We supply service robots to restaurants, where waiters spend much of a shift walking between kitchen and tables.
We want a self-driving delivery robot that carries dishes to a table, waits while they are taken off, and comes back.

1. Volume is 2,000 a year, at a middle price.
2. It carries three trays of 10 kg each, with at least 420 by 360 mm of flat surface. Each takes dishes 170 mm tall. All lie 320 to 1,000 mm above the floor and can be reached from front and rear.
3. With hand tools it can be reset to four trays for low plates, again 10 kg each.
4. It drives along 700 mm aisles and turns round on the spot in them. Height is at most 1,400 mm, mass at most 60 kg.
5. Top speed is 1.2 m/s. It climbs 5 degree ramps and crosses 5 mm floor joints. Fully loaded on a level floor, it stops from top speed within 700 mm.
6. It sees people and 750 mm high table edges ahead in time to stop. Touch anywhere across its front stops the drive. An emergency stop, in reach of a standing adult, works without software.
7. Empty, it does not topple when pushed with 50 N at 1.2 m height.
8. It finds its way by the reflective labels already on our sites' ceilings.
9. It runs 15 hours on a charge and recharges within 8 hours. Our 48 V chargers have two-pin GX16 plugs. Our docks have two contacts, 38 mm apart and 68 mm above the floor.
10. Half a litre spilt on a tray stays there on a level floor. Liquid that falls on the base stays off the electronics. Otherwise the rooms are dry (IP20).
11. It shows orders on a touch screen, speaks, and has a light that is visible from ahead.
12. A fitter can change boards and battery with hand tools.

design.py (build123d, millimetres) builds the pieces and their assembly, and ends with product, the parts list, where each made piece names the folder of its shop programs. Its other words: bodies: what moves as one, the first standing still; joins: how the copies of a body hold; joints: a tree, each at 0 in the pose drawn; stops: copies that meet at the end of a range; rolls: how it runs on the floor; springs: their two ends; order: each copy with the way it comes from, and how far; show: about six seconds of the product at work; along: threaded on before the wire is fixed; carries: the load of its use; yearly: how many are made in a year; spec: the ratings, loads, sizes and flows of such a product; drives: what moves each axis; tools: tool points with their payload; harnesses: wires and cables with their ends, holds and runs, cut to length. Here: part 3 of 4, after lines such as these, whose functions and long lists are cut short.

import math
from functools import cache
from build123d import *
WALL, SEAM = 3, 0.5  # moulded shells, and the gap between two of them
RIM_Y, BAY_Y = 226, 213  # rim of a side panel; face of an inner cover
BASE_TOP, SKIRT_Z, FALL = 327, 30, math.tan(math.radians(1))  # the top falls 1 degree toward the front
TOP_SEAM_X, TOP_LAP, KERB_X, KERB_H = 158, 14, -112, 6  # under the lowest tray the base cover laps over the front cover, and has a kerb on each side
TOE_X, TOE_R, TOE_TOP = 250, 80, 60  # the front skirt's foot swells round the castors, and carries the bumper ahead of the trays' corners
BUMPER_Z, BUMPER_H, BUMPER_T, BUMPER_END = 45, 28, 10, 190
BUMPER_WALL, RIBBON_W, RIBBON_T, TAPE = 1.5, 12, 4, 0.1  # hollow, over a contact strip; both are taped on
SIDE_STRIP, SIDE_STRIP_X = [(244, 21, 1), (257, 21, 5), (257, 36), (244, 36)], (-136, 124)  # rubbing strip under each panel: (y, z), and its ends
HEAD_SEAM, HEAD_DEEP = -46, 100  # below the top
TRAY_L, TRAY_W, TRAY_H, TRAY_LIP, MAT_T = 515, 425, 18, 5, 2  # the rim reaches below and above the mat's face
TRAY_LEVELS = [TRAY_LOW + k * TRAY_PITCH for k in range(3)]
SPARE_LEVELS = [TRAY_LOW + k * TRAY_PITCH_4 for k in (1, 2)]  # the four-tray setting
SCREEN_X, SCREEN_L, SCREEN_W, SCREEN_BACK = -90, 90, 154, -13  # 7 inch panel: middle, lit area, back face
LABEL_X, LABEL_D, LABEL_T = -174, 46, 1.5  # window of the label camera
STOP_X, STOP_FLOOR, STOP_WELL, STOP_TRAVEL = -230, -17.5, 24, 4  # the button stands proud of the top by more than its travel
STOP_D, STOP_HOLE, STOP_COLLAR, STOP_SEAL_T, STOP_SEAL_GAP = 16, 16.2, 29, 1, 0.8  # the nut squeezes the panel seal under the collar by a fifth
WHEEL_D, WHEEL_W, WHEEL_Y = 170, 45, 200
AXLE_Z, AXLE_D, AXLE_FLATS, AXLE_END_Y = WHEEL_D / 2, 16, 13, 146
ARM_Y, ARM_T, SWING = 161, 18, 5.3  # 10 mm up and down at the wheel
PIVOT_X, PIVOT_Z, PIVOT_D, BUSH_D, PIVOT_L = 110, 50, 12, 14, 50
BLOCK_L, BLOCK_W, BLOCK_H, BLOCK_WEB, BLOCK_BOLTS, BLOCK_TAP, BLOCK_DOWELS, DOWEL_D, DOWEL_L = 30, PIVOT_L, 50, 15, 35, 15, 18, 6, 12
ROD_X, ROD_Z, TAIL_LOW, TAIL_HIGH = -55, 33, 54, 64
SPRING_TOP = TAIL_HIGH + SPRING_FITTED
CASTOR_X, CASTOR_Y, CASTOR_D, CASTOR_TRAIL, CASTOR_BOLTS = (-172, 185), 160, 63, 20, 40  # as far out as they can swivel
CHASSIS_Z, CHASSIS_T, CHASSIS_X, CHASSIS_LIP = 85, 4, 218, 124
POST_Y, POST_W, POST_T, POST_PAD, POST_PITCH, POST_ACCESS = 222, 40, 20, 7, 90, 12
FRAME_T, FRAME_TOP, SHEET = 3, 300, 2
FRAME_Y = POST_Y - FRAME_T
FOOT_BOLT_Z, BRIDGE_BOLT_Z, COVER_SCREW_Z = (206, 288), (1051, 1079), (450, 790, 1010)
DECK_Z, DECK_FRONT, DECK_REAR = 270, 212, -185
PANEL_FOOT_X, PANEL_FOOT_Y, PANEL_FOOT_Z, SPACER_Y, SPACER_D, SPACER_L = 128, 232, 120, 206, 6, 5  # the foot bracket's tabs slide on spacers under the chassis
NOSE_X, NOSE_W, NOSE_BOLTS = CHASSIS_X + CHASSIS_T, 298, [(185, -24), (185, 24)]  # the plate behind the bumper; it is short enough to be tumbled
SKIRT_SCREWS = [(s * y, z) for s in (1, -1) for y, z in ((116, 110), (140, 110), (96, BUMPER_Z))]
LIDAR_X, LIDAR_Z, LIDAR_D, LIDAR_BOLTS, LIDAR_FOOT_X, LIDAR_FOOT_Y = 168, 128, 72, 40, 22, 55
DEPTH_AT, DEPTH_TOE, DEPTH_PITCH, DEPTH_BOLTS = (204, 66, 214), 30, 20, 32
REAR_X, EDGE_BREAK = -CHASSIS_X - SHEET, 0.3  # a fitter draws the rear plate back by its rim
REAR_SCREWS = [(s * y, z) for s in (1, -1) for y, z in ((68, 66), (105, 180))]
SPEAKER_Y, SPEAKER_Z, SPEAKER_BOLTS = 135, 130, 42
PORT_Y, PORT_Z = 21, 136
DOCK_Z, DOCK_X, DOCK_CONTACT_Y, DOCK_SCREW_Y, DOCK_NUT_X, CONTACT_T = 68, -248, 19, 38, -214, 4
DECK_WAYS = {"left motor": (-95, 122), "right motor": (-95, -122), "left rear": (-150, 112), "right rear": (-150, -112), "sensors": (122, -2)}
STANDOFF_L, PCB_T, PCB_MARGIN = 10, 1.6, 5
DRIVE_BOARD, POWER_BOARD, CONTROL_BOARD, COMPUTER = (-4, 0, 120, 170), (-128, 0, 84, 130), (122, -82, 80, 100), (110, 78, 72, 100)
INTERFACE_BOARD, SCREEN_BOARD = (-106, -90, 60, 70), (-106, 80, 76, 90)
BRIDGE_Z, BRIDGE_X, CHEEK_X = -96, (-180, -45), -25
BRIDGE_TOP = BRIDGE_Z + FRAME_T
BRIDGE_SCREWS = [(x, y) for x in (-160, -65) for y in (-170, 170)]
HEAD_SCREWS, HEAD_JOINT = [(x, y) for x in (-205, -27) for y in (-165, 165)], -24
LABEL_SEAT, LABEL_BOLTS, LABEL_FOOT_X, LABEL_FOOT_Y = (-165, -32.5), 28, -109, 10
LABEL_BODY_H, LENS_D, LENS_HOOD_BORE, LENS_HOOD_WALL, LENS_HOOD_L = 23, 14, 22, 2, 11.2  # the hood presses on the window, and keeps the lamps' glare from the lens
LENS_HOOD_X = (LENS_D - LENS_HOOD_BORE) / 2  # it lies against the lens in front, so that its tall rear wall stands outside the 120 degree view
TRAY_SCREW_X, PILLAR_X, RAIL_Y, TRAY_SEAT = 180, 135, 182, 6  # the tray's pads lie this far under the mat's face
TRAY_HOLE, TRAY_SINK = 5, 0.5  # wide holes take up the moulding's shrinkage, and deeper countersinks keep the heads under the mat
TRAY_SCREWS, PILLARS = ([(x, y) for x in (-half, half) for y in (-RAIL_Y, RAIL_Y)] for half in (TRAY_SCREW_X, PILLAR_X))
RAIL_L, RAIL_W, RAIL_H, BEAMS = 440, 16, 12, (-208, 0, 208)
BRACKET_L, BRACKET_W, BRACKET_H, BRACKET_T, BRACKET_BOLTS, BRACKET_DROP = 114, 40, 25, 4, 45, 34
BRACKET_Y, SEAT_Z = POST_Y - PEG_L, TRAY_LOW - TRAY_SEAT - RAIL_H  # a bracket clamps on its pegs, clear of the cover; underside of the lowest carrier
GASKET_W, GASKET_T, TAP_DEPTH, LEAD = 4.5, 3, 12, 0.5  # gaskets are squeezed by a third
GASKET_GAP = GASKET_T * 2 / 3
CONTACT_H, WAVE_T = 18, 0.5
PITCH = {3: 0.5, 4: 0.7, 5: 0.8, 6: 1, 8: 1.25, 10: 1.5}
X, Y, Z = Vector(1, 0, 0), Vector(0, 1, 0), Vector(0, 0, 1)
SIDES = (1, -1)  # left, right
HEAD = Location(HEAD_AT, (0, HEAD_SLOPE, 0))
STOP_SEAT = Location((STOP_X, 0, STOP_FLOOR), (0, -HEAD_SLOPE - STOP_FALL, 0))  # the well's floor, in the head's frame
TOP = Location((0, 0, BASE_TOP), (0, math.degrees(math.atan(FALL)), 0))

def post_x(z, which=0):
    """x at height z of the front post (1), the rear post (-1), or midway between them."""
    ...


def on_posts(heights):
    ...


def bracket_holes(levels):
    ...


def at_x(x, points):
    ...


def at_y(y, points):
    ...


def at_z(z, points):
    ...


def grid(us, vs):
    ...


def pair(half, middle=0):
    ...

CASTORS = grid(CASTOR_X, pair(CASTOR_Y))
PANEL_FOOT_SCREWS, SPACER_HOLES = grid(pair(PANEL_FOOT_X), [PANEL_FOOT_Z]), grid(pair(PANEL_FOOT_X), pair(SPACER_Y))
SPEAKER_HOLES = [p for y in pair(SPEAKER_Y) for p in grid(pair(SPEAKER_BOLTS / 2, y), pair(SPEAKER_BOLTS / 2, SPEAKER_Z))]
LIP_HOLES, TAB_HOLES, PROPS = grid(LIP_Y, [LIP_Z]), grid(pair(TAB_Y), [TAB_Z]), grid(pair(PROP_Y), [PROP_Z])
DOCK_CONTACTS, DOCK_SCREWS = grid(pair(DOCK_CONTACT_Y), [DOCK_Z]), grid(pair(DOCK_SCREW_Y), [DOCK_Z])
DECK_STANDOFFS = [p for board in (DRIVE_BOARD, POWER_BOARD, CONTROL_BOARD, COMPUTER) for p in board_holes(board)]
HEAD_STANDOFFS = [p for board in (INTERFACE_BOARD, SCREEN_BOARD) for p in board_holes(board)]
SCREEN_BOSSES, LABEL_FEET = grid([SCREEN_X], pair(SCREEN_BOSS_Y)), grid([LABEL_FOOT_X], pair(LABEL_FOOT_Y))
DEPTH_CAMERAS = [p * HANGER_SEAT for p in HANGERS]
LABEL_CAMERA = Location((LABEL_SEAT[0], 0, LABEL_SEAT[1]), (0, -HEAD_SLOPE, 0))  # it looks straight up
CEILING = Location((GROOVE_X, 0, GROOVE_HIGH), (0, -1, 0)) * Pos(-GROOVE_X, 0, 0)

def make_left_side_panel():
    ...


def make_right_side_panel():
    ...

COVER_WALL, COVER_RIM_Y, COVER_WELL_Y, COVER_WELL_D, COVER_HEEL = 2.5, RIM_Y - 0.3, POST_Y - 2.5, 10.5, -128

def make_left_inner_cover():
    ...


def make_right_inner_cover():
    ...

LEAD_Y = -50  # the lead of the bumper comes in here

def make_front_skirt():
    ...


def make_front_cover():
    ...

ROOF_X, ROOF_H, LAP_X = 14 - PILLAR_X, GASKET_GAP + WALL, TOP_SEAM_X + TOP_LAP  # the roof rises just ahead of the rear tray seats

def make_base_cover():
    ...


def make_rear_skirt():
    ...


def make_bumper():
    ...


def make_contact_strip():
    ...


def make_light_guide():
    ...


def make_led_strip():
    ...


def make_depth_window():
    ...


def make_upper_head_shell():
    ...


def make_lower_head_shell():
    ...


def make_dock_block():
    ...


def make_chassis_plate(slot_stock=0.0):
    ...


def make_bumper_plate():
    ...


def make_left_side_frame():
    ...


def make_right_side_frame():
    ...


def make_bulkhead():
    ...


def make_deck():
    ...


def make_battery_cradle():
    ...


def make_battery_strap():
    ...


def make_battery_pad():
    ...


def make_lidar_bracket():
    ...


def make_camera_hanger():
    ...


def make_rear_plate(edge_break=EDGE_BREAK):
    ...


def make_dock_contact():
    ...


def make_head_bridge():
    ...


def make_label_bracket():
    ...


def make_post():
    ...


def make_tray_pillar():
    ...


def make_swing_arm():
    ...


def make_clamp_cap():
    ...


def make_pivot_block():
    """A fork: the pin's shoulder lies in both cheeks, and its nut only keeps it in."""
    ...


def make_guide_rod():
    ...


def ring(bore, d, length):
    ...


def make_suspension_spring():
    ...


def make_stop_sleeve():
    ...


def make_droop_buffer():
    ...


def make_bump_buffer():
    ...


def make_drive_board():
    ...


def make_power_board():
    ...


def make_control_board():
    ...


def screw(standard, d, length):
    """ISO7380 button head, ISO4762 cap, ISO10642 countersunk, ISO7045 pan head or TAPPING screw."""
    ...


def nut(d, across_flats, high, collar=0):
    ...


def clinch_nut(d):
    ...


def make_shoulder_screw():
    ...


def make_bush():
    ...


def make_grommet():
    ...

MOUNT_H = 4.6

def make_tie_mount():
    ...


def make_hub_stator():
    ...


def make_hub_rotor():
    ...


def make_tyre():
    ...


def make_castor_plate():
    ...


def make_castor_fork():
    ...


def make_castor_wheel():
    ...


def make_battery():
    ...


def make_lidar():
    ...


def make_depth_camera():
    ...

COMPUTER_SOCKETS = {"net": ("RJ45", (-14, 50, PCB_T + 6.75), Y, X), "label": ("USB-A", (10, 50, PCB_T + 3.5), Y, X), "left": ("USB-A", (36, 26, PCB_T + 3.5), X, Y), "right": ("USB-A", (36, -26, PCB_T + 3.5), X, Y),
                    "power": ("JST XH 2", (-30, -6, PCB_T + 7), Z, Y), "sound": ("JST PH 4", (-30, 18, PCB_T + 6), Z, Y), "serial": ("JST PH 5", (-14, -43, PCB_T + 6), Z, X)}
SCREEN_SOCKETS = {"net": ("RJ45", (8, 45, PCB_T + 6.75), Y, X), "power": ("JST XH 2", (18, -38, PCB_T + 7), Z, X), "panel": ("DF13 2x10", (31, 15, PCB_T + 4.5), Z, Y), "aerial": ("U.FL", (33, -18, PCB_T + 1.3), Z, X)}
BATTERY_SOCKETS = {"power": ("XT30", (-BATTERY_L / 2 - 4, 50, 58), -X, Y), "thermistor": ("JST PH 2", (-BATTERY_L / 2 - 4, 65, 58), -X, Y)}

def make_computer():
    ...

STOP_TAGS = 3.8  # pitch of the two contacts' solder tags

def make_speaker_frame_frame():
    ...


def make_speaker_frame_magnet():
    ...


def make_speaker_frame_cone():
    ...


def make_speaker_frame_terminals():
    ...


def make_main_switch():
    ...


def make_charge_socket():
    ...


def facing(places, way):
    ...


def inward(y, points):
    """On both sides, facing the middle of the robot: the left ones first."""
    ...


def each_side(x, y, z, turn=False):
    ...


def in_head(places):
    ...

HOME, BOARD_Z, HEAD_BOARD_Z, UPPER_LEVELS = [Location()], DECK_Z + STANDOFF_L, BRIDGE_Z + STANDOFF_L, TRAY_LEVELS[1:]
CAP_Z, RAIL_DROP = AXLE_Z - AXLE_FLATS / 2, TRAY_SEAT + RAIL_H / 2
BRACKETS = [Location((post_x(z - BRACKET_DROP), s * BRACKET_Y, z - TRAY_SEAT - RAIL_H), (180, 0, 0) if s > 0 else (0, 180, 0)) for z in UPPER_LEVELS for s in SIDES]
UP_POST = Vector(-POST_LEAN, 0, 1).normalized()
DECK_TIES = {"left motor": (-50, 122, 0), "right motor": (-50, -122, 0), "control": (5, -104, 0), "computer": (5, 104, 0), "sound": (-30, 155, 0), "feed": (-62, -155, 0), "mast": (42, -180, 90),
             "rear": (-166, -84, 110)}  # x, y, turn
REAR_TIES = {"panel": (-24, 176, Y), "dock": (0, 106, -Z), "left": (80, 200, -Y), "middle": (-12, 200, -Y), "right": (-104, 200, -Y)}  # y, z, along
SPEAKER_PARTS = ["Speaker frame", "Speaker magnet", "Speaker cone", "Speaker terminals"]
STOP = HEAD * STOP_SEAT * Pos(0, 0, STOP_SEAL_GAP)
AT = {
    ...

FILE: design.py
    "Deck standoff": facing(at_z(DECK_Z, DECK_STANDOFFS), Z),
    "Board screw": facing(at_z(BOARD_Z + PCB_T, DECK_STANDOFFS), Z),
    "Drive board": [Pos(*DRIVE_BOARD[:2], BOARD_Z)],
    "Power board": [Pos(*POWER_BOARD[:2], BOARD_Z)],
    "Control board": [Pos(*CONTROL_BOARD[:2], BOARD_Z)],
    "Navigation computer": [Pos(*COMPUTER[:2], BOARD_Z)],
    "Rear plate screw": facing(at_x(REAR_X, LIP_HOLES), -X),
    **dict.fromkeys(SPEAKER_PARTS, [Plane((REAR_X, s * SPEAKER_Y, SPEAKER_Z), Y, -X).location for s in SIDES]),
    "Speaker screw": facing(at_x(REAR_X - 1, SPEAKER_HOLES), -X),
    "Speaker nut": facing(at_x(-CHASSIS_X, SPEAKER_HOLES), X),
    "Skirt nut": facing(at_x(-CHASSIS_X, REAR_SCREWS), X),
    "Main switch": [Plane((REAR_X, -PORT_Y, PORT_Z), -Y, -X).location],
    "Charge socket": [Plane((-CHASSIS_X, PORT_Y, PORT_Z), -Y, -X).location],
    "Socket nut": facing([(REAR_X, PORT_Y, PORT_Z)], -X),
    "Dock screw": facing(at_x(-CHASSIS_X, DOCK_SCREWS), X),
    "Dock contact": [Pos(p) for p in at_x(DOCK_X, DOCK_CONTACTS)],
    "Contact screw": facing(at_x(DOCK_X - CONTACT_T, DOCK_CONTACTS), -X),
    "Contact washer": facing(at_x(DOCK_NUT_X - WAVE_T, DOCK_CONTACTS), X),
    "Contact nut": facing(at_x(DOCK_NUT_X, DOCK_CONTACTS), X),
    "Terminal nut": facing(at_x(DOCK_NUT_X + 4, DOCK_CONTACTS), X),
    "Rear skirt screw": facing(at_x(REAR_X - 2, REAR_SCREWS), -X),
    "Front skirt screw": facing(at_x(CHASSIS_X, SKIRT_SCREWS), -X),
    "Bumper plate screw": facing(at_z(CHASSIS_Z - CHASSIS_T, NOSE_BOLTS), -Z),
    "Front cover screw": facing(at_x(DECK_FRONT - SHEET, TAB_HOLES), -X),
    "Side strip": each_side(sum(SIDE_STRIP_X) / 2, 0, 0, turn=True),
    "Foot bracket": each_side(0, 0, 0, turn=True),
    "Panel foot screw": inward(PANEL_FOOT_Y - SHEET, PANEL_FOOT_SCREWS),
    "Panel spacer": facing(at_z(CHASSIS_Z, SPACER_HOLES), -Z),
    "Spacer screw": facing(at_z(CHASSIS_Z - SPACER_L, SPACER_HOLES), -Z),
    "Lap gasket": [TOP * Pos(TOP_SEAM_X + TOP_LAP / 2, 0, GASKET_GAP - GASKET_T)],
    "Kerb gasket": [TOP * Plane((0, s * (BAY_Y - GASKET_GAP), ROOF_H + KERB_H / 2), X, Y * s).location for s in SIDES],
    "Panel screw": inward(COVER_WELL_Y, on_posts(COVER_SCREW_Z)),
    "Bridge screw": inward(FRAME_Y, on_posts(BRIDGE_BOLT_Z)),
    "Bridge nut": in_head(facing(at_z(BRIDGE_TOP, BRIDGE_SCREWS), Z)),
    "Chin screw": in_head(facing(at_z(-HEAD_DEEP, BRIDGE_SCREWS), -Z)),
    "Head screw": in_head(facing(at_z(HEAD_JOINT - 2.5, HEAD_SCREWS), -Z)),
    "Head standoff": in_head(facing(at_z(BRIDGE_Z, HEAD_STANDOFFS), Z)),
    "Head board screw": in_head(facing(at_z(HEAD_BOARD_Z + PCB_T, HEAD_STANDOFFS), Z)),
    "Interface board": [HEAD * Pos(*INTERFACE_BOARD[:2], HEAD_BOARD_Z)],
    "Screen computer": [HEAD * Pos(*SCREEN_BOARD[:2], HEAD_BOARD_Z)],
    "Aerial": [HEAD * Pos(-26, -20, WALL - HEAD_DEEP - 0.1)],
    "Label camera": [HEAD * LABEL_CAMERA],
    "Lens hood": [HEAD * LABEL_CAMERA * Pos(LENS_HOOD_X, 0, LABEL_BODY_H)],
    "Label camera screw": [HEAD * LABEL_CAMERA * p for p in facing(at_z(-SHEET, grid([0], pair(LABEL_BOLTS / 2))), -Z)],
    "Label foot screw": in_head(facing(at_z(BRIDGE_TOP + SHEET, LABEL_FEET), Z)),
    "Label window": [HEAD * Pos(LABEL_X, 0, 0)],
    "Touch screen": [HEAD * Pos(SCREEN_X, 0, SCREEN_BACK)],
    "Screen gasket": [HEAD * Pos(SCREEN_X, 0, -WALL - GASKET_T)],
    "Screen clamp": [HEAD * Pos(SCREEN_X, 0, SCREEN_BACK)],
    "Screen screw": in_head(facing(at_z(SCREEN_BACK - SHEET, SCREEN_BOSSES), -Z)),
    "Stop switch": [STOP],
    "Stop button": [STOP],
    "Stop seal": [HEAD * STOP_SEAT],
    "Stop nut": [HEAD * STOP_SEAT * Pos(0, 0, -WALL - 4)],
    "Tray": [Pos(0, 0, z) for z in TRAY_LEVELS],
    "Tray mat": [Pos(0, 0, z) for z in TRAY_LEVELS],
    "Tray screw": [p for z in TRAY_LEVELS for p in facing(at_z(z - MAT_T - TRAY_SINK, TRAY_SCREWS), Z)],
    "Tray bracket": BRACKETS,
    "Bracket peg": inward(POST_Y, bracket_holes(UPPER_LEVELS)),
    "Bracket screw": inward(BRACKET_Y - BRACKET_T, bracket_holes(UPPER_LEVELS)),
    "Tray rail": [p for z in TRAY_LEVELS for p in each_side(0, RAIL_Y, z - RAIL_DROP)],
    "Cross beam": [Pos(x, 0, z - RAIL_DROP) for z in TRAY_LEVELS for x in BEAMS],
    "Beam screw": [p for z in TRAY_LEVELS for s in SIDES for p in facing(at_y(s * (RAIL_Y + RAIL_W / 2), grid(BEAMS, [z - RAIL_DROP])), Y * s)],
    "Rail screw": [p * Pos(x, BRACKET_Y - RAIL_Y, BRACKET_T) for p in BRACKETS for x in pair(BRACKET_BOLTS / 2)],
    "Blanking cover": [Plane((post_x(z - BRACKET_DROP), s * BAY_Y, z - BRACKET_DROP), X, Y * s).location for s in SIDES for z in SPARE_LEVELS],
}
CLINCH_NUTS = {"Upper chassis nut": (6, "Chassis plate"), "Lower chassis nut": (6, "Chassis plate"), "Lower post nut": (6, "Left side frame", "Right side frame"), "Upper post nut": (6, "Deck"), "Deck nut": (5, "Deck"),
               "Bulkhead nut": (5, "Bulkhead"), "Hanger nut": (4, "Camera hanger"), "Skirt nut": (4, "Rear plate"), "Speaker nut": (3, "Rear plate"), "Bridge nut": (4, "Head bridge")}
# Machine screws without a lock nut are bought with a thread-locking patch; they are listed by their plain standard
SCREWS = {name: size for size, names in {
    ("ISO7380", 6, 12): ["Castor screw", "Frame screw", "Bridge screw"], ("ISO7380", 6, 16): ["Bumper plate screw", "Block screw", "Spring bracket screw", "Post screw"], ("ISO4762", 6, 20): ["Cap screw"],
    ("ISO7380", 5, 12): ["Deck screw", "Rail screw"], ("ISO7380", 5, 20): ["Bracket screw"], ("ISO7380", 5, 25): ["Beam screw"],
    ("ISO7380", 4, 8): ["Hanger screw", "Rear plate screw", "Lidar foot screw", "Rear skirt screw", "Cradle screw", "Strap screw"], ("ISO7380", 4, 10): ["Spacer screw", "Pillar screw"],
    ("ISO7045", 3, 5): ["Label foot screw"], ("ISO7045", 3, 6): ["Lidar screw", "Depth camera screw", "Label camera screw", "Speaker screw", "Board screw", "Head board screw"],
    ("ISO10642", 4, 10): ["Chin screw"], ("ISO10642", 4, 12): ["Tray screw"], ("ISO10642", 4, 25): ["Seat screw"], ("ISO10642", 4, 50): ["Contact screw"],
    ("TAPPING", 4.2, 16): ["Front skirt screw", "Dock screw", "Front cover screw", "Head screw", "Panel foot screw"], ("TAPPING", 4.2, 25): ["Panel screw"], ("TAPPING", 2.9, 9.5): ["Screen screw"],
}.items() for name in names}


# ---------------------------------------------------------------- product
def every(*names):
    return [f"{name}-{k + 1}" for name in names for k in range(len(AT[name]))]


def part(name, k, of=2):
    """The k-th share of a piece's copies; of two, the left ones come first."""
    count = len(AT[name]) // of
    return every(name)[k * count:(k + 1) * count]


def made(material, finish, *names, **more):
    return {name: {"folder": name.lower().replace(" ", "_"), "material": material, "finish": finish, **more} for name in names}


def unit(name, material, finish, grams, **more):
    return {"bought": name, "material": material, "finish": finish, "grams": grams, **more}


def threads(places, way, d, length, male=False, pitch=None):
    return [{"male": male, "d": d, "pitch": pitch or PITCH[d], "from": list(p), "to": list(Vector(p) + way * length)} for p in places]


HUB_MOTOR = "brushless hub motor 48 V 150 W, 5 N m, peak 13 N m, 170 mm tyre, Hall sensors and 1024-line encoder, IP65"
CASTOR = "swivel castor, top plate 54 x 54, 63 x 20 polyurethane, 50 kg"
STOP_SWITCH = "emergency stop button 16 mm, 40 mm head, twist release, 2 NC, IP65 at the front, with panel seal"
SPEAKER = "full-range loudspeaker 52 x 52 x 32, 8 ohm, 5 W"
SOCKET = "GX16 2-pin charge socket 125 V 7 A"
PIECES = {
    **made("ABS", "#eeede8 plastic", "Left side panel", "Right side panel", "Rear skirt"),
    **made("ABS", "#1d1e22 plastic", "Left inner cover", "Right inner cover", "Front skirt", "Front cover", "Base cover", "Upper head shell", "Lower head shell", "Tray"),
    **made("ABS V0", "#1d1e22 plastic", "Dock block"),
    **made("silicone", "#c8324e rubber", "Tray mat"),
    **made("TPE", "black rubber", "Blanking cover"),
    **made("rubber EPDM", "black rubber", "Bumper", "Side strip"),
    **made("rubber NR", "black rubber", "Droop buffer", "Bump buffer"),
    **made("foam", "black foam", "Battery pad", "Screen gasket", "Lap gasket", "Kerb gasket", "Lens hood"),
    **made("acrylic", "#2a50ff plastic", "Light guide"),
    **made("acrylic", "#08080c plastic", "Depth window", "Label window"),  # a grade that passes infrared
    **made("mild steel S235", "zinc steel", "Chassis plate", "Bumper plate", "Left side frame", "Right side frame", "Swing arm", "Clamp cap", "Pivot block"),
    **made("structural steel S355", "zinc steel", "Bulkhead", "Rear plate", "Spring bracket"),
    **made("steel DC01", "zinc steel", "Deck", "Battery cradle", "Battery strap", "Lidar bracket", "Camera hanger", "Label bracket", "Screen clamp", "Foot bracket"),
    **made("free-cutting steel 11SMnPb30", "zinc steel", "Guide rod"),
    **made("spring steel", "blackened steel", "Suspension spring"),
    **made("brass C260", "nickel", "Dock contact"),
    **made("aluminium 5052-H32", "aluminium", "Head bridge"),
    **made("aluminium 6063-T6", "aluminium", "Post", "Tray pillar", "Stop sleeve"),
    **made("aluminium 6063-T6", "black anodised", "Tray bracket", "Tray rail", "Cross beam"),
    **made("FR4", "green", "Drive board", "Power board", "Control board", "Interface board"),
    **{name: {"bought": f"{standard} {'' if standard == 'TAPPING' else 'M'}{d}x{length}"} for name, (standard, d, length) in SCREWS.items()},
    **{name: {"bought": size} for name, size in {"Rod nut": "ISO7040 M6", "Preload nut": "ISO7040 M8", "Contact nut": "ISO4032 M4", "Terminal nut": "ISO10511 M4", "Pivot washer": "ISO7089 M10", "Pivot nut": "ISO7040 M10",
                                                 "Block dowel": f"ISO2338 {DOWEL_D}x{DOWEL_L}", "Contact washer": "DIN137 M4", "Deck standoff": f"STANDOFF M3x{STANDOFF_L}", "Head standoff": f"STANDOFF M3x{STANDOFF_L}"}.items()},
    **{name: {"bought": f"CLINCH M{d}"} for name, (d, *_) in CLINCH_NUTS.items()},
    "Hub stator": unit(HUB_MOTOR, "steel", "steel", 1750),
    "Hub rotor": unit(HUB_MOTOR, "aluminium", "dark grey paint", 1230),
    "Hub bearing": unit(HUB_MOTOR, "steel", "steel", 39),
    "Tyre": unit(HUB_MOTOR, "rubber", "black rubber", 410),
    "Castor plate": unit(CASTOR, "zinc steel", "zinc steel", 95),
    "Castor fork": unit(CASTOR, "zinc steel", "zinc steel", 140),
    "Castor wheel": unit(CASTOR, "polyurethane on nylon", "grey plastic", 75),

    "Pivot pin": unit("shoulder screw 12 x 50, M10, ISO 7379, 12.9", "alloy steel 12.9", "blackened steel", 69, threads=threads([(0, 0, -3)], -Z, 10, 13, True)),
    "Pivot bush": unit("flanged plain bush 12 x 14 x 9, flange 20, plastic", "filled pa6 with solid lubricant", "dark grey plastic", 0.8),
    "Spring washer": unit("large washer ISO 7093 M8", "zinc steel", "zinc steel", 6),
    "Bracket peg": unit("aluminium round spacer M5 x 10, plain, outside 10", "aluminium", "aluminium", 1.5),
    "Panel spacer": unit("aluminium round spacer M4 x 5, plain, outside 6", "aluminium", "aluminium", 0.2),
    "Deck grommet": unit("rubber grommet for a 25 mm hole, 25 x 19, 2 mm panel", "rubber", "black rubber", 3, flexible=True),
    **dict.fromkeys(["Deck tie mount", "Post tie mount", "Bulkhead tie mount", "Lidar tie mount", "Rear tie mount", "Cover tie mount", "Bridge tie mount"], unit("self-adhesive cable tie mount 16 x 16", "pa6", "white plastic", 0.7)),
    "Battery": unit("lithium-ion battery 48 V 12 Ah, 13S, with protection board and thermistor", "cells in a PVC sleeve", "#2f62b5 plastic", 3900),
    "Lidar": unit("2D lidar 5 V 2 W, serial", "abs", "black plastic", 190, threads=threads(at_z(0, grid(pair(LIDAR_BOLTS / 2), pair(LIDAR_BOLTS / 2))), Z, 3, 6)),
    "Depth camera": unit("stereo depth camera, USB, 5 V 2 W, 90 degrees wide and 65 high", "aluminium", "dark grey paint", 75, threads=threads(at_x(0, grid(pair(DEPTH_BOLTS / 2), [0])), X, 3, 6)),
    "Label camera": unit("infrared camera, USB, 120 degrees, with lamps 12 V 2 W", "aluminium", "black paint", 48, threads=threads(at_z(0, grid([0], pair(LABEL_BOLTS / 2))), Z, 3, 6)),
    "Navigation computer": unit("single-board computer 12 V 10 W with heat sink and audio amplifier", "FR4", "#1f5a3a plastic", 95),
    "Screen computer": unit("Android board 5 V 6 W, 2 GB + 16 GB, Wi-Fi, with heat sink", "FR4", "#1f5a3a plastic", 65),
    "Touch screen": unit("7 inch touch screen 1024 x 600, 5 V 2 W", "glass", "#3b4458 paint", 210),
    "Aerial": unit("self-adhesive 2.4 GHz aerial with U.FL lead", "FR4", "black plastic", 2),
    "Speaker frame": unit(SPEAKER, "zinc steel", "zinc steel", 67),
    "Speaker magnet": unit(SPEAKER, "hard ferrite", "black ferrite", 37),
    "Speaker cone": unit(SPEAKER, "paper", "black paper", 1.4, flexible=True),
    "Speaker terminals": unit(SPEAKER, "tinned brass on fibre board", "tin", 0.4),
    "Main switch": unit("round rocker switch, hole 20, on-off, 6 A 250 V", "pa6", "black plastic", 6),
    "Charge socket": unit(SOCKET, "zinc", "nickel", 11, threads=threads([(0, 0, 0)], Z, 16, 11.5, True, 1)),
    "Socket nut": unit(SOCKET, "zinc", "nickel", 1.1, threads=threads([(0, 0, 0)], Z, 16, 2, pitch=1)),
    "Stop switch": unit(STOP_SWITCH, "pa6", "black plastic", 12, threads=threads([(0, 0, 0)], -Z, STOP_D, 12, True, 1)),
    "Stop button": unit(STOP_SWITCH, "pa6", "#d21f2c plastic", 11),
    "Stop seal": unit(STOP_SWITCH, "rubber NBR", "black rubber", 0.5),
    "Stop nut": unit(STOP_SWITCH, "pa6", "grey plastic", 1, threads=threads([(0, 0, 0)], Z, STOP_D, 4, pitch=1)),
    "Contact strip": unit("ribbon contact strip 24 V 50 mA, with 8k2 end resistor and lead", "rubber", "yellow rubber", 30),
    "LED strip": unit("flexible blue LED strip 12 V 3 W, with lead", "PVC", "#5a7dff plastic", 10),
}

HANDS = ("left", "right")
CASTOR_NAMES = [f"{'front' if x > 0 else 'rear'} {'left' if y > 0 else 'right'} castor" for x, y in CASTORS]
HEAD_UP, STOP_UP = Plane(HEAD).z_dir, Plane(STOP).z_dir
BODIES, JOINTS, STOPS, SPRINGS, DRIVES = {"chassis": ["Chassis plate-1"], "stop button": ["Stop button-1"]}, [], [], [], []
for k, (s, hand) in enumerate(zip(SIDES, HANDS)):
    arm, wheel, n = f"{hand} swing arm", f"{hand} wheel", k + 1
    BODIES[arm] = [f"Swing arm-{n}", f"Clamp cap-{n}", f"Hub stator-{n}", *part("Cap screw", k), *part("Pivot bush", k)]
    BODIES[wheel] = [f"Hub rotor-{n}", f"Tyre-{n}", *part("Hub bearing", k)]
    JOINTS += [{"name": arm, "type": "hinge", "on": "chassis", "moves": arm, "at": [PIVOT_X, s * ARM_Y, PIVOT_Z], "axis": [0, 1, 0], "range": [-SWING, SWING]},
               {"name": wheel, "type": "hinge", "on": arm, "moves": wheel, "at": [0, s * WHEEL_Y, AXLE_Z], "axis": [0, 1, 0]}]
    STOPS += [{"joint": arm, "at": way * SWING, "between": [f"Swing arm-{n}", f"{buffer} buffer-{n}"]} for way, buffer in ((-1, "Droop"), (1, "Bump"))]
    SPRINGS += [{"copy": f"Suspension spring-{n}", "from": [arm, [ROD_X, s * ARM_Y, TAIL_HIGH]], "to": ["chassis", [ROD_X, s * ARM_Y, SPRING_TOP]]}]
    DRIVES += [{"joint": wheel, "by": [f"Hub stator-{n}", f"Hub rotor-{n}"], "rated": 5, "peak": 13, "speed": 810, "brake": False}]  # 1.2 m/s; the drive brakes and holds the wheel, and the stop button shorts its windings
for n, (name, (x, y)) in enumerate(zip(CASTOR_NAMES, CASTORS), 1):
    BODIES[name], BODIES[f"{name} wheel"] = [f"Castor fork-{n}"], [f"Castor wheel-{n}"]
    JOINTS += [{"name": name, "type": "hinge", "on": "chassis", "moves": name, "at": [x, y, CHASSIS_Z - 10], "axis": [0, 0, 1]},
               {"name": f"{name} wheel", "type": "hinge", "on": name, "moves": f"{name} wheel", "at": [x - CASTOR_TRAIL, y, CASTOR_D / 2], "axis": [0, 1, 0]}]
JOINTS += [{"name": "stop button", "type": "slide", "on": "chassis", "moves": "stop button", "at": STOP.position, "axis": -STOP_UP, "range": [0, STOP_TRAVEL], "holds_by": ["Stop switch-1", "Stop button-1"]}]

JOINS = [
    *[[bush, f"Swing arm-{k + 1}", "press"] for k in range(2) for bush in part("Pivot bush", k)],
    *[[f"{buffer} buffer-{n}", f"Guide rod-{n}", "press"] for buffer in ("Droop", "Bump") for n in (1, 2)],
    *[[c, "Deck-1", "press"] for c in every("Deck standoff")], *[[c, "Head bridge-1", "press"] for c in every("Head standoff")],
    *[[c, sheet, "press"] for name, (_, *hosts) in CLINCH_NUTS.items() for k, sheet in enumerate(every(*hosts)) for c in part(name, k, len(every(*hosts)))],
    *[[dowel, f"Pivot block-{k + 1}", "press"] for k in range(2) for dowel in part("Block dowel", k)],
    *[[c, "Deck-1", "snap"] for c in every("Deck grommet")], ["Main switch-1", "Rear plate-1", "snap"],
    ["Lidar tie mount-1", "Lidar bracket-1", "glue"], *[[c, "Bulkhead-1", "glue"] for c in every("Bulkhead tie mount")], *[[c, "Rear plate-1", "glue"] for c in every("Rear tie mount")],
    *[[c, "Front cover-1", "glue"] for c in every("Cover tie mount")],
    ["Bridge tie mount-1", "Head bridge-1", "glue"], *[[c, "Deck-1", "glue"] for c in every("Deck tie mount")], *[[c, f"Post-{2 * k + 2}", "glue"] for k in range(2) for c in part("Post tie mount", k)],
    *[[c, f"{hand.title()} inner cover-1", "press"] for k, hand in enumerate(HANDS) for c in part("Blanking cover", k)],
    *[[f"Side strip-{n}", f"{hand.title()} side panel-1", "glue"] for n, hand in enumerate(HANDS, 1)],
    *[[c, "Base cover-1", "glue"] for c in every("Lap gasket", "Kerb gasket")], ["Lens hood-1", "Label camera-1", "glue"],
    *[[f"{a}-1", f"{b}-1", "glue"] for a, b in (("Bumper", "Front skirt"), ("Contact strip", "Front skirt"), ("Light guide", "Front cover"), ("LED strip", "Light guide"), ("Depth window", "Front cover"),
                                                ("Label window", "Upper head shell"), ("Screen gasket", "Upper head shell"), ("Touch screen", "Screen gasket"), ("Aerial", "Lower head shell"), ("Battery pad", "Battery"))],
    *[[mat, tray, "rests"] for mat, tray in zip(every("Tray mat"), every("Tray"))],
]


def put(copies, way=Z, travel=40):
    return {"put": every(copies) if isinstance(copies, str) else copies, "from": way, "travel": travel}


def put_sides(name, way=-1, travel=40):
    """The left copies, then the right ones: from the middle of the robot (-1) or from outside (1)."""
    return [put(part(name, k), Y * s * way, travel) for k, s in enumerate(SIDES)]


def bench(name, first, steps, way, travel):
    """A group that is built aside on its first copy, and then put in."""
    return [{"group": name, "steps": [{"put": [first]}, *steps]}, put([f"@{name}"], way, travel)]


def drive_steps(k, s):
    n, bushes = k + 1, part("Pivot bush", k)
    steps = [put(bushes[:1], Y * s), put(bushes[1:], Y * -s), put([f"Hub stator-{n}", *BODIES[f"{HANDS[k]} wheel"]], Y * s, 60), put([f"Clamp cap-{n}"], -Z, 90), put(part("Cap screw", k), -Z, 100)]
    return bench(f"{HANDS[k]} drive", f"Swing arm-{n}", steps, -Z, 220)


def fork_steps(k):
    return bench(f"{HANDS[k]} fork", f"Pivot block-{k + 1}", [put(part("Block dowel", k))], -Z, 40)


def rod_steps(k):
    return bench(f"{HANDS[k]} rod", f"Spring bracket-{k + 1}", [put(part("Guide rod", k), Z, 80), put(part("Rod nut", k), -Z), put(part("Droop buffer", k), Z, 110)], -Z, 140)


def panel_steps(k, s):
    steps = [put(part("Foot bracket", k), Y * -s), put(part("Panel foot screw", k), Y * -s, 60), put(part("Side strip", k), -Z)]
    return bench(f"{HANDS[k]} panel", f"{HANDS[k].title()} side panel-1", steps, Y * s, 60)


def camera_steps(k):
    ahead = Plane(DEPTH_CAMERAS[k]).x_dir
    return bench(f"{HANDS[k]} camera", f"Camera hanger-{k + 1}", [put(part("Hanger nut", k), -Z), put(part("Depth camera", k), ahead), put(part("Depth camera screw", k), -ahead)], -Z, 60)


def carrier_steps(k):
    rails, screws = part("Tray rail", k, 3), part("Beam screw", k, 3)
    return [{"group": f"carrier {k + 1}", "steps": [{"put": rails[:1]}, put(part("Cross beam", k, 3), -Y), put(screws[:3], Y), put(rails[1:], -Y), put(screws[3:], -Y)]},
            {"put": [f"@carrier {k + 1}"], "path": [[0, 0, 10], [520, 0, 0]]}, put(part("Rail screw", k - 1), -Z) if k else put("Seat screw")]


def tray_steps(k):
    return [{"put": part("Tray", k, 3), "path": [[0, 0, 25], [540, 0, 0]]}, put(part("Tray screw", k, 3)), {"put": part("Tray mat", k, 3), "path": [[0, 0, 10], [540, 0, 0]]}]


# Service: the lowest tray, its carrier and the base cover bare the boards, the fuse, the light's plug and the front cover's screws; that cover takes its lead with it.
# Behind the rear skirt, the rear plate draws back 100 mm on its service loops, and is free once its two plugs are pulled.
# A fitter then unplugs the battery, takes off its strap, whose screws lie open to the rear, and lifts it out; the drives, the castors and the front skirt are unscrewed from below.
ORDER = [
    {"put": ["Chassis plate-1"]}, put("Upper chassis nut"), put("Lower chassis nut", -Z), *fork_steps(0), *fork_steps(1), put("Block screw"),
    *drive_steps(0, 1), *drive_steps(1, -1), *put_sides("Pivot pin", 1, 110), *put_sides("Pivot washer"), *put_sides("Pivot nut"), *rod_steps(0), *rod_steps(1), put("Spring bracket screw", -Z, 100),
    *[put([f"Castor {name}-{n}" for name in ("plate", "fork", "wheel")], -Z, 90) for n in range(1, 5)], put("Castor screw", -Z, 100),
    put("Suspension spring", Z, 110), put("Bump buffer", Z, 100), put("Stop sleeve", Z, 90), put("Spring washer", Z, 60), put("Preload nut", Z, 60),
    put("Battery cradle", Z, 130), put("Cradle screw", Z, 130), put("Battery", Z, 130), put("Battery pad", Z, 60), {"put": ["Battery strap-1"], "path": [[-8, 0, 0], [0, 0, 130]]}, put("Strap screw", Z, 130),
    *bench("lidar", "Lidar bracket-1", [put("Lidar"), put("Lidar screw", -Z, 50), put("Lidar tie mount", -Y)], Z, 130), put("Lidar foot screw", Z, 140),
    *[step for k, (s, hand) in enumerate(zip(SIDES, HANDS)) for step in bench(f"{hand} frame", f"{hand.title()} side frame-1", [put(part("Lower post nut", k), Y * -s)], Z, 130)], put("Frame screw", Z, 230),
    *bench("bulkhead", "Bulkhead-1", [*put_sides("Bulkhead nut"), put("Bulkhead tie mount", X)], Z, 160),
    *bench("deck", "Deck-1", [*put_sides("Deck nut"), *put_sides("Upper post nut"), put("Deck standoff", -Z, 50), put("Deck grommet"), put("Deck tie mount"), put("Tray pillar"), put("Pillar screw", -Z, 50), *camera_steps(0), *camera_steps(1), put("Hanger screw", Z, 90)], Z, 80),
    *put_sides("Deck screw", 1), *put_sides("Post", 1), *put_sides("Post screw", 1), *put_sides("Post tie mount", 1),
    put(every("Drive board", "Power board", "Control board", "Navigation computer"), Z, 90), put("Board screw", Z, 90),
    *bench("rear plate", "Rear plate-1", [put(every("Speaker nut", "Skirt nut"), X), *[put([f"{name}-{n}" for name in SPEAKER_PARTS], -X) for n in (1, 2)], put("Speaker screw", -X), put("Main switch", -X), put("Charge socket", X), put("Socket nut", -X), put("Dock block", -X), put("Dock screw", X, 50),
                                          put("Dock contact", -X), put("Contact screw", -X, 60), put("Contact washer", X), put("Contact nut", X), put("Rear tie mount", X), put("Terminal nut", X)], -X, 60), put("Rear plate screw", -X, 50),
    *bench("front skirt", "Front skirt-1", [put("Contact strip", X, 60), put("Bumper", X, 80), put("Bumper plate", -X, 110), put("Front skirt screw", -X, 110)], X, 120), put("Bumper plate screw", -Z, 90),
    *bench("front cover", "Front cover-1", [put("Depth window", X), put("Cover tie mount", -X, 80), put("Light guide", -Z), put("LED strip", -Z)], X, 150), put("Front cover screw", -X),
    *bench("head", "Head bridge-1", [put("Bridge nut", HEAD_UP), put("Head standoff", -HEAD_UP, 120), put("Bridge tie mount", HEAD_UP), put(every("Interface board", "Screen computer"), HEAD_UP), put("Head board screw", HEAD_UP),
                                     *bench("label camera", "Label bracket-1", [put("Label camera"), put("Label camera screw", -Z, 80), put("Lens hood")], HEAD_UP, 40), put("Label foot screw", HEAD_UP, 100),
                                     put("Lower head shell", -HEAD_UP, 190), put("Chin screw", -HEAD_UP, 120), put("Aerial", HEAD_UP, 100)], UP_POST, 130), *put_sides("Bridge screw"),
    *panel_steps(0, 1), *panel_steps(1, -1), put("Panel spacer", -Z, 90), put("Spacer screw", -Z, 100), put("Rear skirt", -X, 90), put("Rear skirt screw", -X, 60),
    *[{"put": [f"{hand.title()} inner cover-1"], "path": [[0, -11 * s, 0], [-460, 0, 460 * FALL]]} for s, hand in zip(SIDES, HANDS)], *put_sides("Panel screw"), *put_sides("Blanking cover"),
    *bench("head top", "Upper head shell-1", [put("Label window", HEAD_UP), put(every("Stop switch", "Stop button", "Stop seal"), STOP_UP, 70), put("Stop nut", -STOP_UP), put("Screen gasket", -HEAD_UP, 60),
                                              put("Touch screen", -HEAD_UP, 60), put("Screen clamp", -HEAD_UP, 60), put("Screen screw", -HEAD_UP, 60)], HEAD_UP, 70), put("Head screw", -HEAD_UP, 100),
    *put_sides("Bracket peg"), put(every("Tray bracket")[::2], -Y), put(every("Tray bracket")[1::2], Y), *put_sides("Bracket screw"),
    *carrier_steps(2), *carrier_steps(1), *tray_steps(1), *tray_steps(2),
    {"group": "base cover", "steps": [{"put": ["Base cover-1"]}, put("Lap gasket", -Z), *put_sides("Kerb gasket", 1)]}, {"put": ["@base cover"], "path": [[0, 0, 30], [-430, 0, 0]]}, *carrier_steps(0), *tray_steps(0),
]


# ---------------------------------------------------------------- wiring
# Rail   Source                                   Load
# 48 V   battery, 10 A fuse, switched transistor  drive board, 4 A and 8 A peak; charged at 2 A from socket or dock, each behind a diode and sensed
# 12 V   power board, 5 A, a fuse for each load   computer 1.3 A and 0.9 A more in speech, head 1 A, control board and light 0.5 A
# 12 V   drive board                              gate drivers and the two stop loops, 0.2 A
# 5 V    drive, control and interface boards      Hall sensors and encoders; lidar 0.4 A; screen computer and screen 1.6 A
# Unit                    Driver or input                Harness
# hub motors, encoders    drive J4 to J7                 Left motor, Right motor
# lidar, bumper, light    control J4, J5, J6             Lidar lead, Bumper lead, Light lead
# depth and label cameras computer, USB                  Left camera, Right camera, Mast data
# stop button             drive J3, by interface J3      Stop, Mast feed: one contact cuts the bridges' 48 V, the other shorts the windings
# pack's thermistor       control J1, by power J8        Battery lead, Control supply
# charger at socket, dock control J1, by power J3        Rear panel, Rear lead, Control supply: no driving with the plug in
# speakers                computer's amplifier           Speakers, Speaker lead
def local(place, *point):
    return (place * Pos(*point)).position


def head(*point):
    return local(HEAD, *point)


def plug(board, number, **more):
    return {"board": f"{board} board-1", "ref": f"J{number}", **more}


def end(name, by, at, out, row, n=1, **more):
    """An end on a bought unit, in the unit's own coordinates."""
    place = AT[name][n - 1]
    return {"on": f"{name}-{n}", "by": by, "at": local(place, at), "out": local(place, out) - place.position, "row": local(place, row) - place.position, **more}


def computer(socket):
    return end("Navigation computer", *COMPUTER_SOCKETS[socket])


def battery(socket):
    return end("Battery", *BATTERY_SOCKETS[socket])


def screen_computer(socket, **more):
    return end("Screen computer", *SCREEN_SOCKETS[socket], **more)


def tie(mount, n, bundle):
    place = AT[f"{mount} tie mount"][n - 1]
    return {"tie": f"{mount} tie mount-{n}", "at": local(place, 0, 0, MOUNT_H + bundle / 2 + 0.2), "along": Plane(place).x_dir}


def deck_tie(name, bundle):
    return tie("Deck", list(DECK_TIES).index(name) + 1, bundle)


def rear_tie(name, bundle):
    return tie("Rear", list(REAR_TIES).index(name) + 1, bundle)


def rear_pair(harness, lead, mount, by, bundle):
    """A latching inline pair beside a tie of the rear plate: the plate's half, and the half that comes from the deck."""
    hold = rear_tie(mount, bundle)
    half = {"by": by, "at": hold["at"] - hold["along"] * 32, "out": hold["along"], "row": Z}
    return {**half, "mates": f"{lead}.b"}, {**half, "out": -hold["along"], "mates": f"{harness}.plug", "after": "@rear plate"}


def mast_ties(k, bundle):
    return {f"post {n}": tie("Post", 6 * k + n, bundle) for n in range(1, 7)}


def grommet(name, dx=0, dy=0):
    x, y = DECK_WAYS[name]
    return [x + dx, y + dy, DECK_Z + SHEET / 2]


def wires(a, b, nets, size, colours, amps, first=(1, 1)):
    """Pin to pin, counted on from the first pin at each end."""
    return [[net, f"{a}.{first[0] + k}", f"{b}.{first[1] + k}", f"{size} {colour}", amps] for k, (net, colour) in enumerate(zip(nets.split(), colours.split()))]


def link(name, after, a, b, way, *cores, holds=None, cover="twisted"):
    return {"name": name, "after": after, "ends": {"a": a, "b": b}, "holds": holds or {}, "runs": [{"via": ["a", *way, "b"], "cover": cover}], "wires": wires("a", "b", *cores)}


def ready_made(name, after, a, b, way, kind, d, amps):
    return {"name": name, "after": after, "ends": {"a": a, "b": b}, "runs": [["a", *way, "b"]], "cables": [{"kind": kind, "d": d, "from": "a", "to": "b", "amps": amps}]}


def motor_harness(k, to_sensors):
    """Three phase wires, and a screened cable for the Hall sensors and the encoder."""
    s, hand, c = SIDES[k], HANDS[k], HANDS[k][0].upper()
    hold, nets, colours = deck_tie(f"{hand} motor", 8), f"+5V GND {c}H1 {c}H2 {c}H3 {c}EA {c}EB", "red black yellow green blue white grey"
    return {"name": f"{hand.title()} motor", "after": BOARDS_IN, "holds": {"tie": hold},
            "ends": {"hub": end("Hub stator", "lead", (0, 0, AXLE_END_Y - WHEEL_Y), -Z, X, k + 1), "phases": plug("Drive", 4 + 2 * k), "sensors": plug("Drive", 5 + 2 * k),
                     "strip": {"by": "strip", "at": hold["at"] + X * 32, "along": X}},
            "runs": [{"via": ["hub", 330, [-8, s * 105, 112], [-60, s * 100, 165], [-118, s * 118, 225], grommet(f"{hand} motor"), "tie"], "cover": "braid"}, ["tie", 85, "phases"], ["tie", 31, "strip", to_sensors, "sensors"]],
            "cables": [{"kind": "7x0.08 screened robot cable", "d": 4.4, "from": "hub", "to": "strip", "cores": [[net, str(n + 4), str(n + 1), colour, 0.05] for n, (net, colour) in enumerate(zip(nets.split(), colours.split()))]}],
            "wires": wires("hub", "phases", f"{c}U {c}V {c}W", "AWG18 silicone", "yellow green blue", 4) + wires("strip", "sensors", nets, "AWG28", colours, 0.05)}


BOARDS_IN, COVER_ON, HEAD_BOARDS_IN, HEAD_ON = "Board screw-1", "Front cover screw-1", "Head board screw-1", every("Bridge screw")[-1]
PLATE_ON_BENCH = "Rear tie mount-1"  # the rear plate's leads are soldered, and their rings laid under the terminal nuts, before it goes on
PANEL_PAIR, SPEAKER_PAIR = rear_pair("Rear panel", "Rear lead", "panel", "Mini-Fit 2x3", 6), rear_pair("Speakers", "Speaker lead", "left", "JST SM 4", 2.6)
UP_MAST = ["post 1", *(item for n in range(2, 7) for item in (145, f"post {n}"))]
STOP_LOOPS = ("CUT_OUT CUT_IN BRAKE_OUT BRAKE_IN", "AWG26", "yellow orange violet grey", 0.01)
SWITCH_PAIR, CHARGE_PAIR = ("SWITCH GND", "AWG20 silicone", "orange black", 0.01), ("PLUG GND", "AWG20 silicone", "red black", 3)
HARNESSES = [
    {"name": "Battery lead", "after": BOARDS_IN, "ends": {"pack": battery("power"), "thermistor": battery("thermistor"), "supply": plug("Power", 1), "sense": plug("Power", 8)},
     "holds": {"low": {"at": [-183, 68, 186], "along": [0.3, 0.6, 1]}, "top": {"at": [-150, 92, 313], "along": [0, -1, 0.7]}},
     "runs": [["pack", 53, "low"], ["thermistor", 50, "low"], {"via": ["low", 160, [-152, 108, 240], grommet("left rear", 0, -4), "top"], "cover": "sleeve"}, ["top", 46, "supply"], ["top", 50, "sense"]],
     "wires": wires("pack", "supply", "GND BAT", "AWG16 silicone", "black red", 6) + wires("thermistor", "sense", "NTC GND", "AWG26", "white black", 0.01)},
    link("Drive supply", BOARDS_IN, plug("Power", 4), plug("Drive", 1), [70], "GND +48V", "AWG16 silicone", "black red", 4),
    motor_harness(0, 62), motor_harness(1, 70),
    {"name": "Rear panel", "after": PLATE_ON_BENCH,
     "ends": {"plug": PANEL_PAIR[0], "switch": end("Main switch", "spade 4.8", (0, 0, -15), -Z, X, pitch=7), "socket": end("Charge socket", "solder", (0, 0, -12), -Z, X, pitch=7.6),
              **{name: {"on": f"Contact nut-{n}", "by": "ring M4", "at": [DOCK_NUT_X + 3.2, y, z], "out": [0, -y, abs(y)], "row": X} for n, (name, (y, z)) in enumerate(zip(("minus", "plus"), DOCK_CONTACTS), 1)}},
     "holds": {"tie": rear_tie("panel", 6), "slot": rear_tie("dock", 4)},
     "runs": [["plug", 22, "tie"], ["tie", 85, [-185, -6, 165], "switch"], ["tie", 92, [-188, 16, 165], "socket"], ["tie", 88, [-210, 0, 155], "slot"], ["slot", 34, "minus"], ["slot", 34, "plus"]],
     "wires": wires("plug", "socket", *CHARGE_PAIR) + wires("plug", "plus", "DOCK", "AWG20 silicone", "yellow", 3, (3, 1)) + wires("plug", "minus", "GND", "AWG20 silicone", "black", 3, (4, 1))
     + wires("plug", "switch", *SWITCH_PAIR, (5, 1))},
    {"name": "Rear lead", "after": BOARDS_IN, "ends": {"loop": plug("Power", 2), "charge": plug("Power", 3), "b": PANEL_PAIR[1]}, "holds": {"deck": deck_tie("rear", 6.4)},
     "runs": [["loop", 122, "deck"], ["charge", 62, "deck"], {"via": ["deck", 260, grommet("right rear"), [-148, -108, 205], [-165, -112, 150], [-192, -108, 166], "b"], "cover": "braid"}],
     "wires": wires("charge", "b", *CHARGE_PAIR) + wires("charge", "b", "DOCK GND", "AWG20 silicone", "yellow black", 3, (3, 3)) + wires("loop", "b", *SWITCH_PAIR, (1, 5))},
    link("Control supply", BOARDS_IN, plug("Power", 5), plug("Control", 1), [145, [-76, -80, 295], [-35, -100, 280], "tie", 97],
         "+12V_CONTROL>+12V GND LEVEL PLUGGED DOCKED NTC", "AWG24", "red black white yellow blue grey", 0.5, holds={"tie": deck_tie("control", 4.2)}),
    link("Computer supply", BOARDS_IN, plug("Power", 6), computer("power"), [140, [-76, 88, 295], [-35, 100, 280], "tie", 98], "+12V_COMPUTER GND", "AWG22", "red black", 2.2, holds={"tie": deck_tie("computer", 3.2)}),
    link("CAN", BOARDS_IN, plug("Drive", 2), plug("Control", 2), [75], "CANH CANL GND", "AWG26", "yellow green black", 0.05),
    link("Serial", BOARDS_IN, plug("Control", 3), computer("serial"), [95], "TX RX GND SCAN_TX SCAN_RX", "AWG26", "white green black yellow blue", 0.05),
    {"name": "Speakers", "after": PLATE_ON_BENCH, "ends": {"plug": SPEAKER_PAIR[0], **{hand: end("Speaker terminals", "solder", (0, -23.2, -19.25), -Y, X, n, pitch=6) for n, hand in enumerate(HANDS, 1)}},
     "holds": {f"{name} tie": rear_tie(name, 2.6) for name in ("left", "middle", "right")},
     "runs": [["plug", 21, "left tie", 94, "middle tie", 94, "right tie", 65, "right"], ["left tie", 115, [-200, 66, 184], [-198, 110, 178], "left"]],
     "wires": wires("plug", "left", "LEFT+ LEFT-", "AWG26", "white black", 0.5) + wires("plug", "right", "RIGHT+ RIGHT-", "AWG26", "red black", 0.5, (3, 1))},
    link("Speaker lead", BOARDS_IN, computer("sound"), SPEAKER_PAIR[1], [150, [40, 140, 292], "deck", 370, [-125, 145, 290], grommet("left rear", -2, 5), [-150, 132, 215], [-168, 150, 172], [-198, 158, 188]],
         "LEFT+ LEFT- RIGHT+ RIGHT-", "AWG26", "white black red black", 0.5, holds={"deck": deck_tie("sound", 3.2)}),
    *[ready_made(f"{hand.title()} camera", BOARDS_IN, computer(hand), end("Depth camera", "USB-C", (19, 0, 12.5), Z, Y, n), [length], "USB cable", 3.2, 0.4) for n, hand, length in ((1, "left", 80), (2, "right", 150))],
    link("Lidar lead", BOARDS_IN, end("Lidar", "lead", (-LIDAR_D / 2, 0, 10), -X, Y), plug("Control", 4), [95, [110, 0, 160], "tie", 125, grommet("sensors", -4)],
         "LIDAR GND SCAN_TX SCAN_RX", "AWG26", "red black yellow blue", 0.4, holds={"tie": tie("Bulkhead", 2, 2.6)}),
    link("Bumper lead", "Front skirt screw-1", end("Contact strip", "lead", (TOE_X + TAPE, LEAD_Y, BUMPER_Z), -X, Y), plug("Control", 5),
         [158, [230, LEAD_Y, 90], [216, LEAD_Y, 133], "bracket", 140, [122, -40, 132], "tie", 130, grommet("sensors", 2, -4)],
         "BUMP GND", "AWG26", "white black", 0.01, holds={"bracket": tie("Lidar", 1, 2.2), "tie": tie("Bulkhead", 1, 2.2)}),
    # The light's lead is taped and tied to the front cover on the bench, and to nothing else; its service loop lies above the deck, where it is plugged from the top.
    link("Light lead", "LED strip-1", end("LED strip", "lead", (242.1, 25, -3), -X, Y), plug("Control", 6, after=COVER_ON),
         [74, "groove", 120, [120, 25, 171], [112, 27, 180], "low tie", 148, [232, 116, 190], "wall", 150, [222, 120, 308], "top tie", 220, [150, 40, 312], [105, 15, 308], [112, -18, 312]], "STRIP LIGHT", "AWG24", "red blue", 0.25,
         holds={"groove": {"by": "tape", "on": "Front cover-1", "at": local(CEILING, 170, 25, -1.5), "along": X}, "low tie": tie("Cover", 1, 3),
                "wall": {"by": "tape", "on": "Front cover-1", "at": [249.4, 120, 228], "along": Z}, "top tie": tie("Cover", 2, 3)}),
    {"name": "Mast feed", "after": HEAD_ON, "ends": {"supply": plug("Power", 7), "stop": plug("Drive", 3, keyed="yellow housing with a label"), "head": plug("Interface", 1)}, "holds": {"feed": deck_tie("feed", 3), "deck": deck_tie("mast", 5), **mast_ties(1, 5), "bridge": tie("Bridge", 1, 5)},
     "runs": [["supply", 148, [-118, -110, 295], [-95, -148, 282], "feed", 132, [22, -148, 280], "deck"], ["stop", 184, [46, -80, 303], "deck"],
              {"via": ["deck", 120, [52, -POST_Y, 308], *UP_MAST, 128, head(-106, -214, -92), "bridge", 92, "head"], "cover": "braid"}],
     "wires": wires("supply", "head", "+12V_HEAD>FEED GND", "AWG22", "red black", 1) + wires("stop", "head", *STOP_LOOPS, (1, 3))},
    {"name": "Mast data", "after": HEAD_ON, "ends": {"net": computer("net"), "usb": computer("label"), "screen": screen_computer("net"), "camera": end("Label camera", "USB-C", (0, 19, 9), Y, X)}, "holds": mast_ties(0, 6.5),
     "runs": [["net", 157, [64, POST_Y, 308], "post 1"], ["usb", 167, [76, POST_Y, 310], "post 1"], UP_MAST, ["post 6", 155, head(-100, 217, -93), "screen"], ["post 6", 293, head(-114, 217, -93), head(-150, 130, -45), "camera"]],
     "cables": [{"kind": "Cat6 slim patch cable", "d": 3.8, "from": "net", "to": "screen"}, {"kind": "USB cable", "d": 3.2, "from": "usb", "to": "camera", "amps": 0.3}]},
    link("Screen supply", HEAD_BOARDS_IN, plug("Interface", 2), screen_computer("power"), [135], "+5V GND", "AWG22", "red black", 1.6),
    link("Lamps", "Label foot screw-1", plug("Interface", 4), end("Label camera", "lead", (0, -19, 9), -Y, X), [103], "+12V GND", "AWG26", "red black", 0.2),
    ready_made("Aerial lead", "Aerial-1", screen_computer("aerial", exit=-Y), end("Aerial", "lead", (0, 18, 1), Z, X), [105, head(-55, 25, -66)], "coax", 1.13, 0),
    link("Stop", HEAD_ON, plug("Interface", 3), end("Stop switch", "solder", (0, 0, -34), -Z, Y, pitch=STOP_TAGS), [190, head(-175, -95, -52), head(-205, -40, -70)], *STOP_LOOPS),
    ready_made("Screen cable", HEAD_ON, screen_computer("panel"), end("Touch screen", "DF13 2x10", (24.7, 0, -4.5), -Z, Y), [145, head(-55, 60, -50)], "LVDS and touch cable, fine wires", 3.5, 0.4),
]

if __name__ == "__main__":
    assembly = Compound(children=[
        AT["Chassis plate"][0] * make_chassis_plate(),  # Chassis plate-1
        AT["Bumper plate"][0] * make_bumper_plate(),  # Bumper plate-1
        AT["Left side frame"][0] * make_left_side_frame(),  # Left side frame-1
        AT["Right side frame"][0] * make_right_side_frame(),  # Right side frame-1
        AT["Bulkhead"][0] * make_bulkhead(),  # Bulkhead-1
        AT["Deck"][0] * make_deck(),  # Deck-1
        AT["Battery cradle"][0] * make_battery_cradle(),  # Battery cradle-1
        AT["Battery strap"][0] * make_battery_strap(),  # Battery strap-1
        AT["Lidar bracket"][0] * make_lidar_bracket(),  # Lidar bracket-1
        AT["Rear plate"][0] * make_rear_plate(),  # Rear plate-1
        AT["Dock block"][0] * make_dock_block(),  # Dock block-1
        AT["Left side panel"][0] * make_left_side_panel(),  # Left side panel-1
        AT["Right side panel"][0] * make_right_side_panel(),  # Right side panel-1
        AT["Left inner cover"][0] * make_left_inner_cover(),  # Left inner cover-1
        AT["Right inner cover"][0] * make_right_inner_cover(),  # Right inner cover-1
        AT["Front skirt"][0] * make_front_skirt(),  # Front skirt-1
        AT["Front cover"][0] * make_front_cover(),  # Front cover-1
        AT["Base cover"][0] * make_base_cover(),  # Base cover-1
        AT["Rear skirt"][0] * make_rear_skirt(),  # Rear skirt-1
        AT["Bumper"][0] * make_bumper(),  # Bumper-1
        AT["Contact strip"][0] * make_contact_strip(),  # Contact strip-1
        AT["Depth window"][0] * make_depth_window(),  # Depth window-1
        AT["Head bridge"][0] * make_head_bridge(),  # Head bridge-1
        AT["Label bracket"][0] * make_label_bracket(),  # Label bracket-1
        AT["Upper head shell"][0] * make_upper_head_shell(),  # Upper head shell-1
        AT["Lower head shell"][0] * make_lower_head_shell(),  # Lower head shell-1
        *[place * make_castor_plate() for place in AT["Castor plate"]],  # Castor plate
        *[place * make_castor_fork() for place in AT["Castor fork"]],  # Castor fork
        *[place * make_castor_wheel() for place in AT["Castor wheel"]],  # Castor wheel
        *[place * make_hub_stator() for place in AT["Hub stator"]],  # Hub stator
        *[place * make_hub_rotor() for place in AT["Hub rotor"]],  # Hub rotor
        *[place * make_tyre() for place in AT["Tyre"]],  # Tyre
        AT["Light guide"][0] * make_light_guide(),  # Light guide-1
        AT["LED strip"][0] * make_led_strip(),  # LED strip-1
        *[place * screw(*SCREWS["Castor screw"]) for place in AT["Castor screw"]],  # Castor screw
        *[place * clinch_nut(6) for place in AT["Upper chassis nut"]],  # Upper chassis nut
        *[place * clinch_nut(6) for place in AT["Lower chassis nut"]],  # Lower chassis nut
        *[place * ring(17, 35, 10) for place in AT["Hub bearing"]],  # Hub bearing
        *[place * make_swing_arm() for place in AT["Swing arm"]],  # Swing arm
        *[place * make_clamp_cap() for place in AT["Clamp cap"]],  # Clamp cap
        *[place * screw(*SCREWS["Cap screw"]) for place in AT["Cap screw"]],  # Cap screw
        *[place * make_pivot_block() for place in AT["Pivot block"]],  # Pivot block
        *[place * screw(*SCREWS["Block screw"]) for place in AT["Block screw"]],  # Block screw
        *[place * make_shoulder_screw() for place in AT["Pivot pin"]],  # Pivot pin
        *[place * make_bush() for place in AT["Pivot bush"]],  # Pivot bush
        *[place * make_guide_rod() for place in AT["Guide rod"]],  # Guide rod
        *[place * nut(6, 10, 5.2, 1.8) for place in AT["Rod nut"]],  # Rod nut
        *[place * make_droop_buffer() for place in AT["Droop buffer"]],  # Droop buffer
        *[place * make_bump_buffer() for place in AT["Bump buffer"]],  # Bump buffer
        *[place * make_stop_sleeve() for place in AT["Stop sleeve"]],  # Stop sleeve
        *[place * make_suspension_spring() for place in AT["Suspension spring"]],  # Suspension spring
        *[place * ring(8.4, 24, 2) for place in AT["Spring washer"]],  # Spring washer
        *[place * nut(8, 13, 6.8, 2.4) for place in AT["Preload nut"]],  # Preload nut
        AT["Battery"][0] * make_battery(),  # Battery-1
        AT["Battery pad"][0] * make_battery_pad(),  # Battery pad-1
        *[place * screw(*SCREWS["Strap screw"]) for place in AT["Strap screw"]],  # Strap screw
        AT["Lidar"][0] * make_lidar(),  # Lidar-1
        *[place * screw(*SCREWS["Lidar screw"]) for place in AT["Lidar screw"]],  # Lidar screw
        *[place * screw(*SCREWS["Lidar foot screw"]) for place in AT["Lidar foot screw"]],  # Lidar foot screw
        *[place * screw(*SCREWS["Frame screw"]) for place in AT["Frame screw"]],  # Frame screw
        *[place * screw(*SCREWS["Deck screw"]) for place in AT["Deck screw"]],  # Deck screw
        *[place * clinch_nut(5) for place in AT["Deck nut"]],  # Deck nut
        *[place * make_post() for place in AT["Post"]],  # Post
        *[place * screw(*SCREWS["Post screw"]) for place in AT["Post screw"]],  # Post screw
        *[place * make_depth_camera() for place in AT["Depth camera"]],  # Depth camera
        *[place * make_camera_hanger() for place in AT["Camera hanger"]],  # Camera hanger
        *[place * screw(*SCREWS["Depth camera screw"]) for place in AT["Depth camera screw"]],  # Depth camera screw
        *[place * screw(*SCREWS["Hanger screw"]) for place in AT["Hanger screw"]],  # Hanger screw
        *[place * clinch_nut(4) for place in AT["Hanger nut"]],  # Hanger nut
        *[place * make_tray_pillar() for place in AT["Tray pillar"]],  # Tray pillar
        *[place * screw(*SCREWS["Pillar screw"]) for place in AT["Pillar screw"]],  # Pillar screw
        *[place * screw(*SCREWS["Seat screw"]) for place in AT["Seat screw"]],  # Seat screw
        *[place * make_grommet() for place in AT["Deck grommet"]],  # Deck grommet
        *[place * make_tie_mount() for place in AT["Deck tie mount"]],  # Deck tie mount
        *[place * make_tie_mount() for place in AT["Post tie mount"]],  # Post tie mount
        *[place * make_tie_mount() for place in AT["Bulkhead tie mount"]],  # Bulkhead tie mount
        AT["Lidar tie mount"][0] * make_tie_mount(),  # Lidar tie mount-1
        *[place * make_tie_mount() for place in AT["Rear tie mount"]],  # Rear tie mount
        *[place * make_tie_mount() for place in AT["Cover tie mount"]],  # Cover tie mount
        AT["Bridge tie mount"][0] * make_tie_mount(),  # Bridge tie mount-1
        *[place * ring(3, 4.2, STANDOFF_L) for place in AT["Deck standoff"]],  # Deck standoff
        *[place * screw(*SCREWS["Board screw"]) for place in AT["Board screw"]],  # Board screw
        AT["Drive board"][0] * make_drive_board(),  # Drive board-1
        AT["Power board"][0] * make_power_board(),  # Power board-1
        AT["Control board"][0] * make_control_board(),  # Control board-1
        AT["Navigation computer"][0] * make_computer(),  # Navigation computer-1
        *[place * screw(*SCREWS["Rear plate screw"]) for place in AT["Rear plate screw"]],  # Rear plate screw
        *[place * make_speaker_frame_frame() for place in AT["Speaker frame"]],  # Speaker frame
        *[place * make_speaker_frame_magnet() for place in AT["Speaker magnet"]],  # Speaker magnet
        *[place * make_speaker_frame_cone() for place in AT["Speaker cone"]],  # Speaker cone
        *[place * make_speaker_frame_terminals() for place in AT["Speaker terminals"]],  # Speaker terminals
        *[place * screw(*SCREWS["Speaker screw"]) for place in AT["Speaker screw"]],  # Speaker screw
        *[place * clinch_nut(3) for place in AT["Speaker nut"]],  # Speaker nut
        *[place * clinch_nut(4) for place in AT["Skirt nut"]],  # Skirt nut
        AT["Main switch"][0] * make_main_switch(),  # Main switch-1
        AT["Charge socket"][0] * make_charge_socket(),  # Charge socket-1
        AT["Socket nut"][0] * nut(16, 18, 2),  # Socket nut-1
        *[place * screw(*SCREWS["Dock screw"]) for place in AT["Dock screw"]],  # Dock screw
        *[place * make_dock_contact() for place in AT["Dock contact"]],  # Dock contact
        *[place * screw(*SCREWS["Contact screw"]) for place in AT["Contact screw"]],  # Contact screw
        *[place * ring(4.3, 9, WAVE_T) for place in AT["Contact washer"]],  # Contact washer
        *[place * nut(4, 7, 3.2) for place in AT["Contact nut"]],  # Contact nut
        *[place * nut(4, 7, 3.2, 1.8) for place in AT["Terminal nut"]],  # Terminal nut
        *[place * screw(*SCREWS["Rear skirt screw"]) for place in AT["Rear skirt screw"]],  # Rear skirt screw
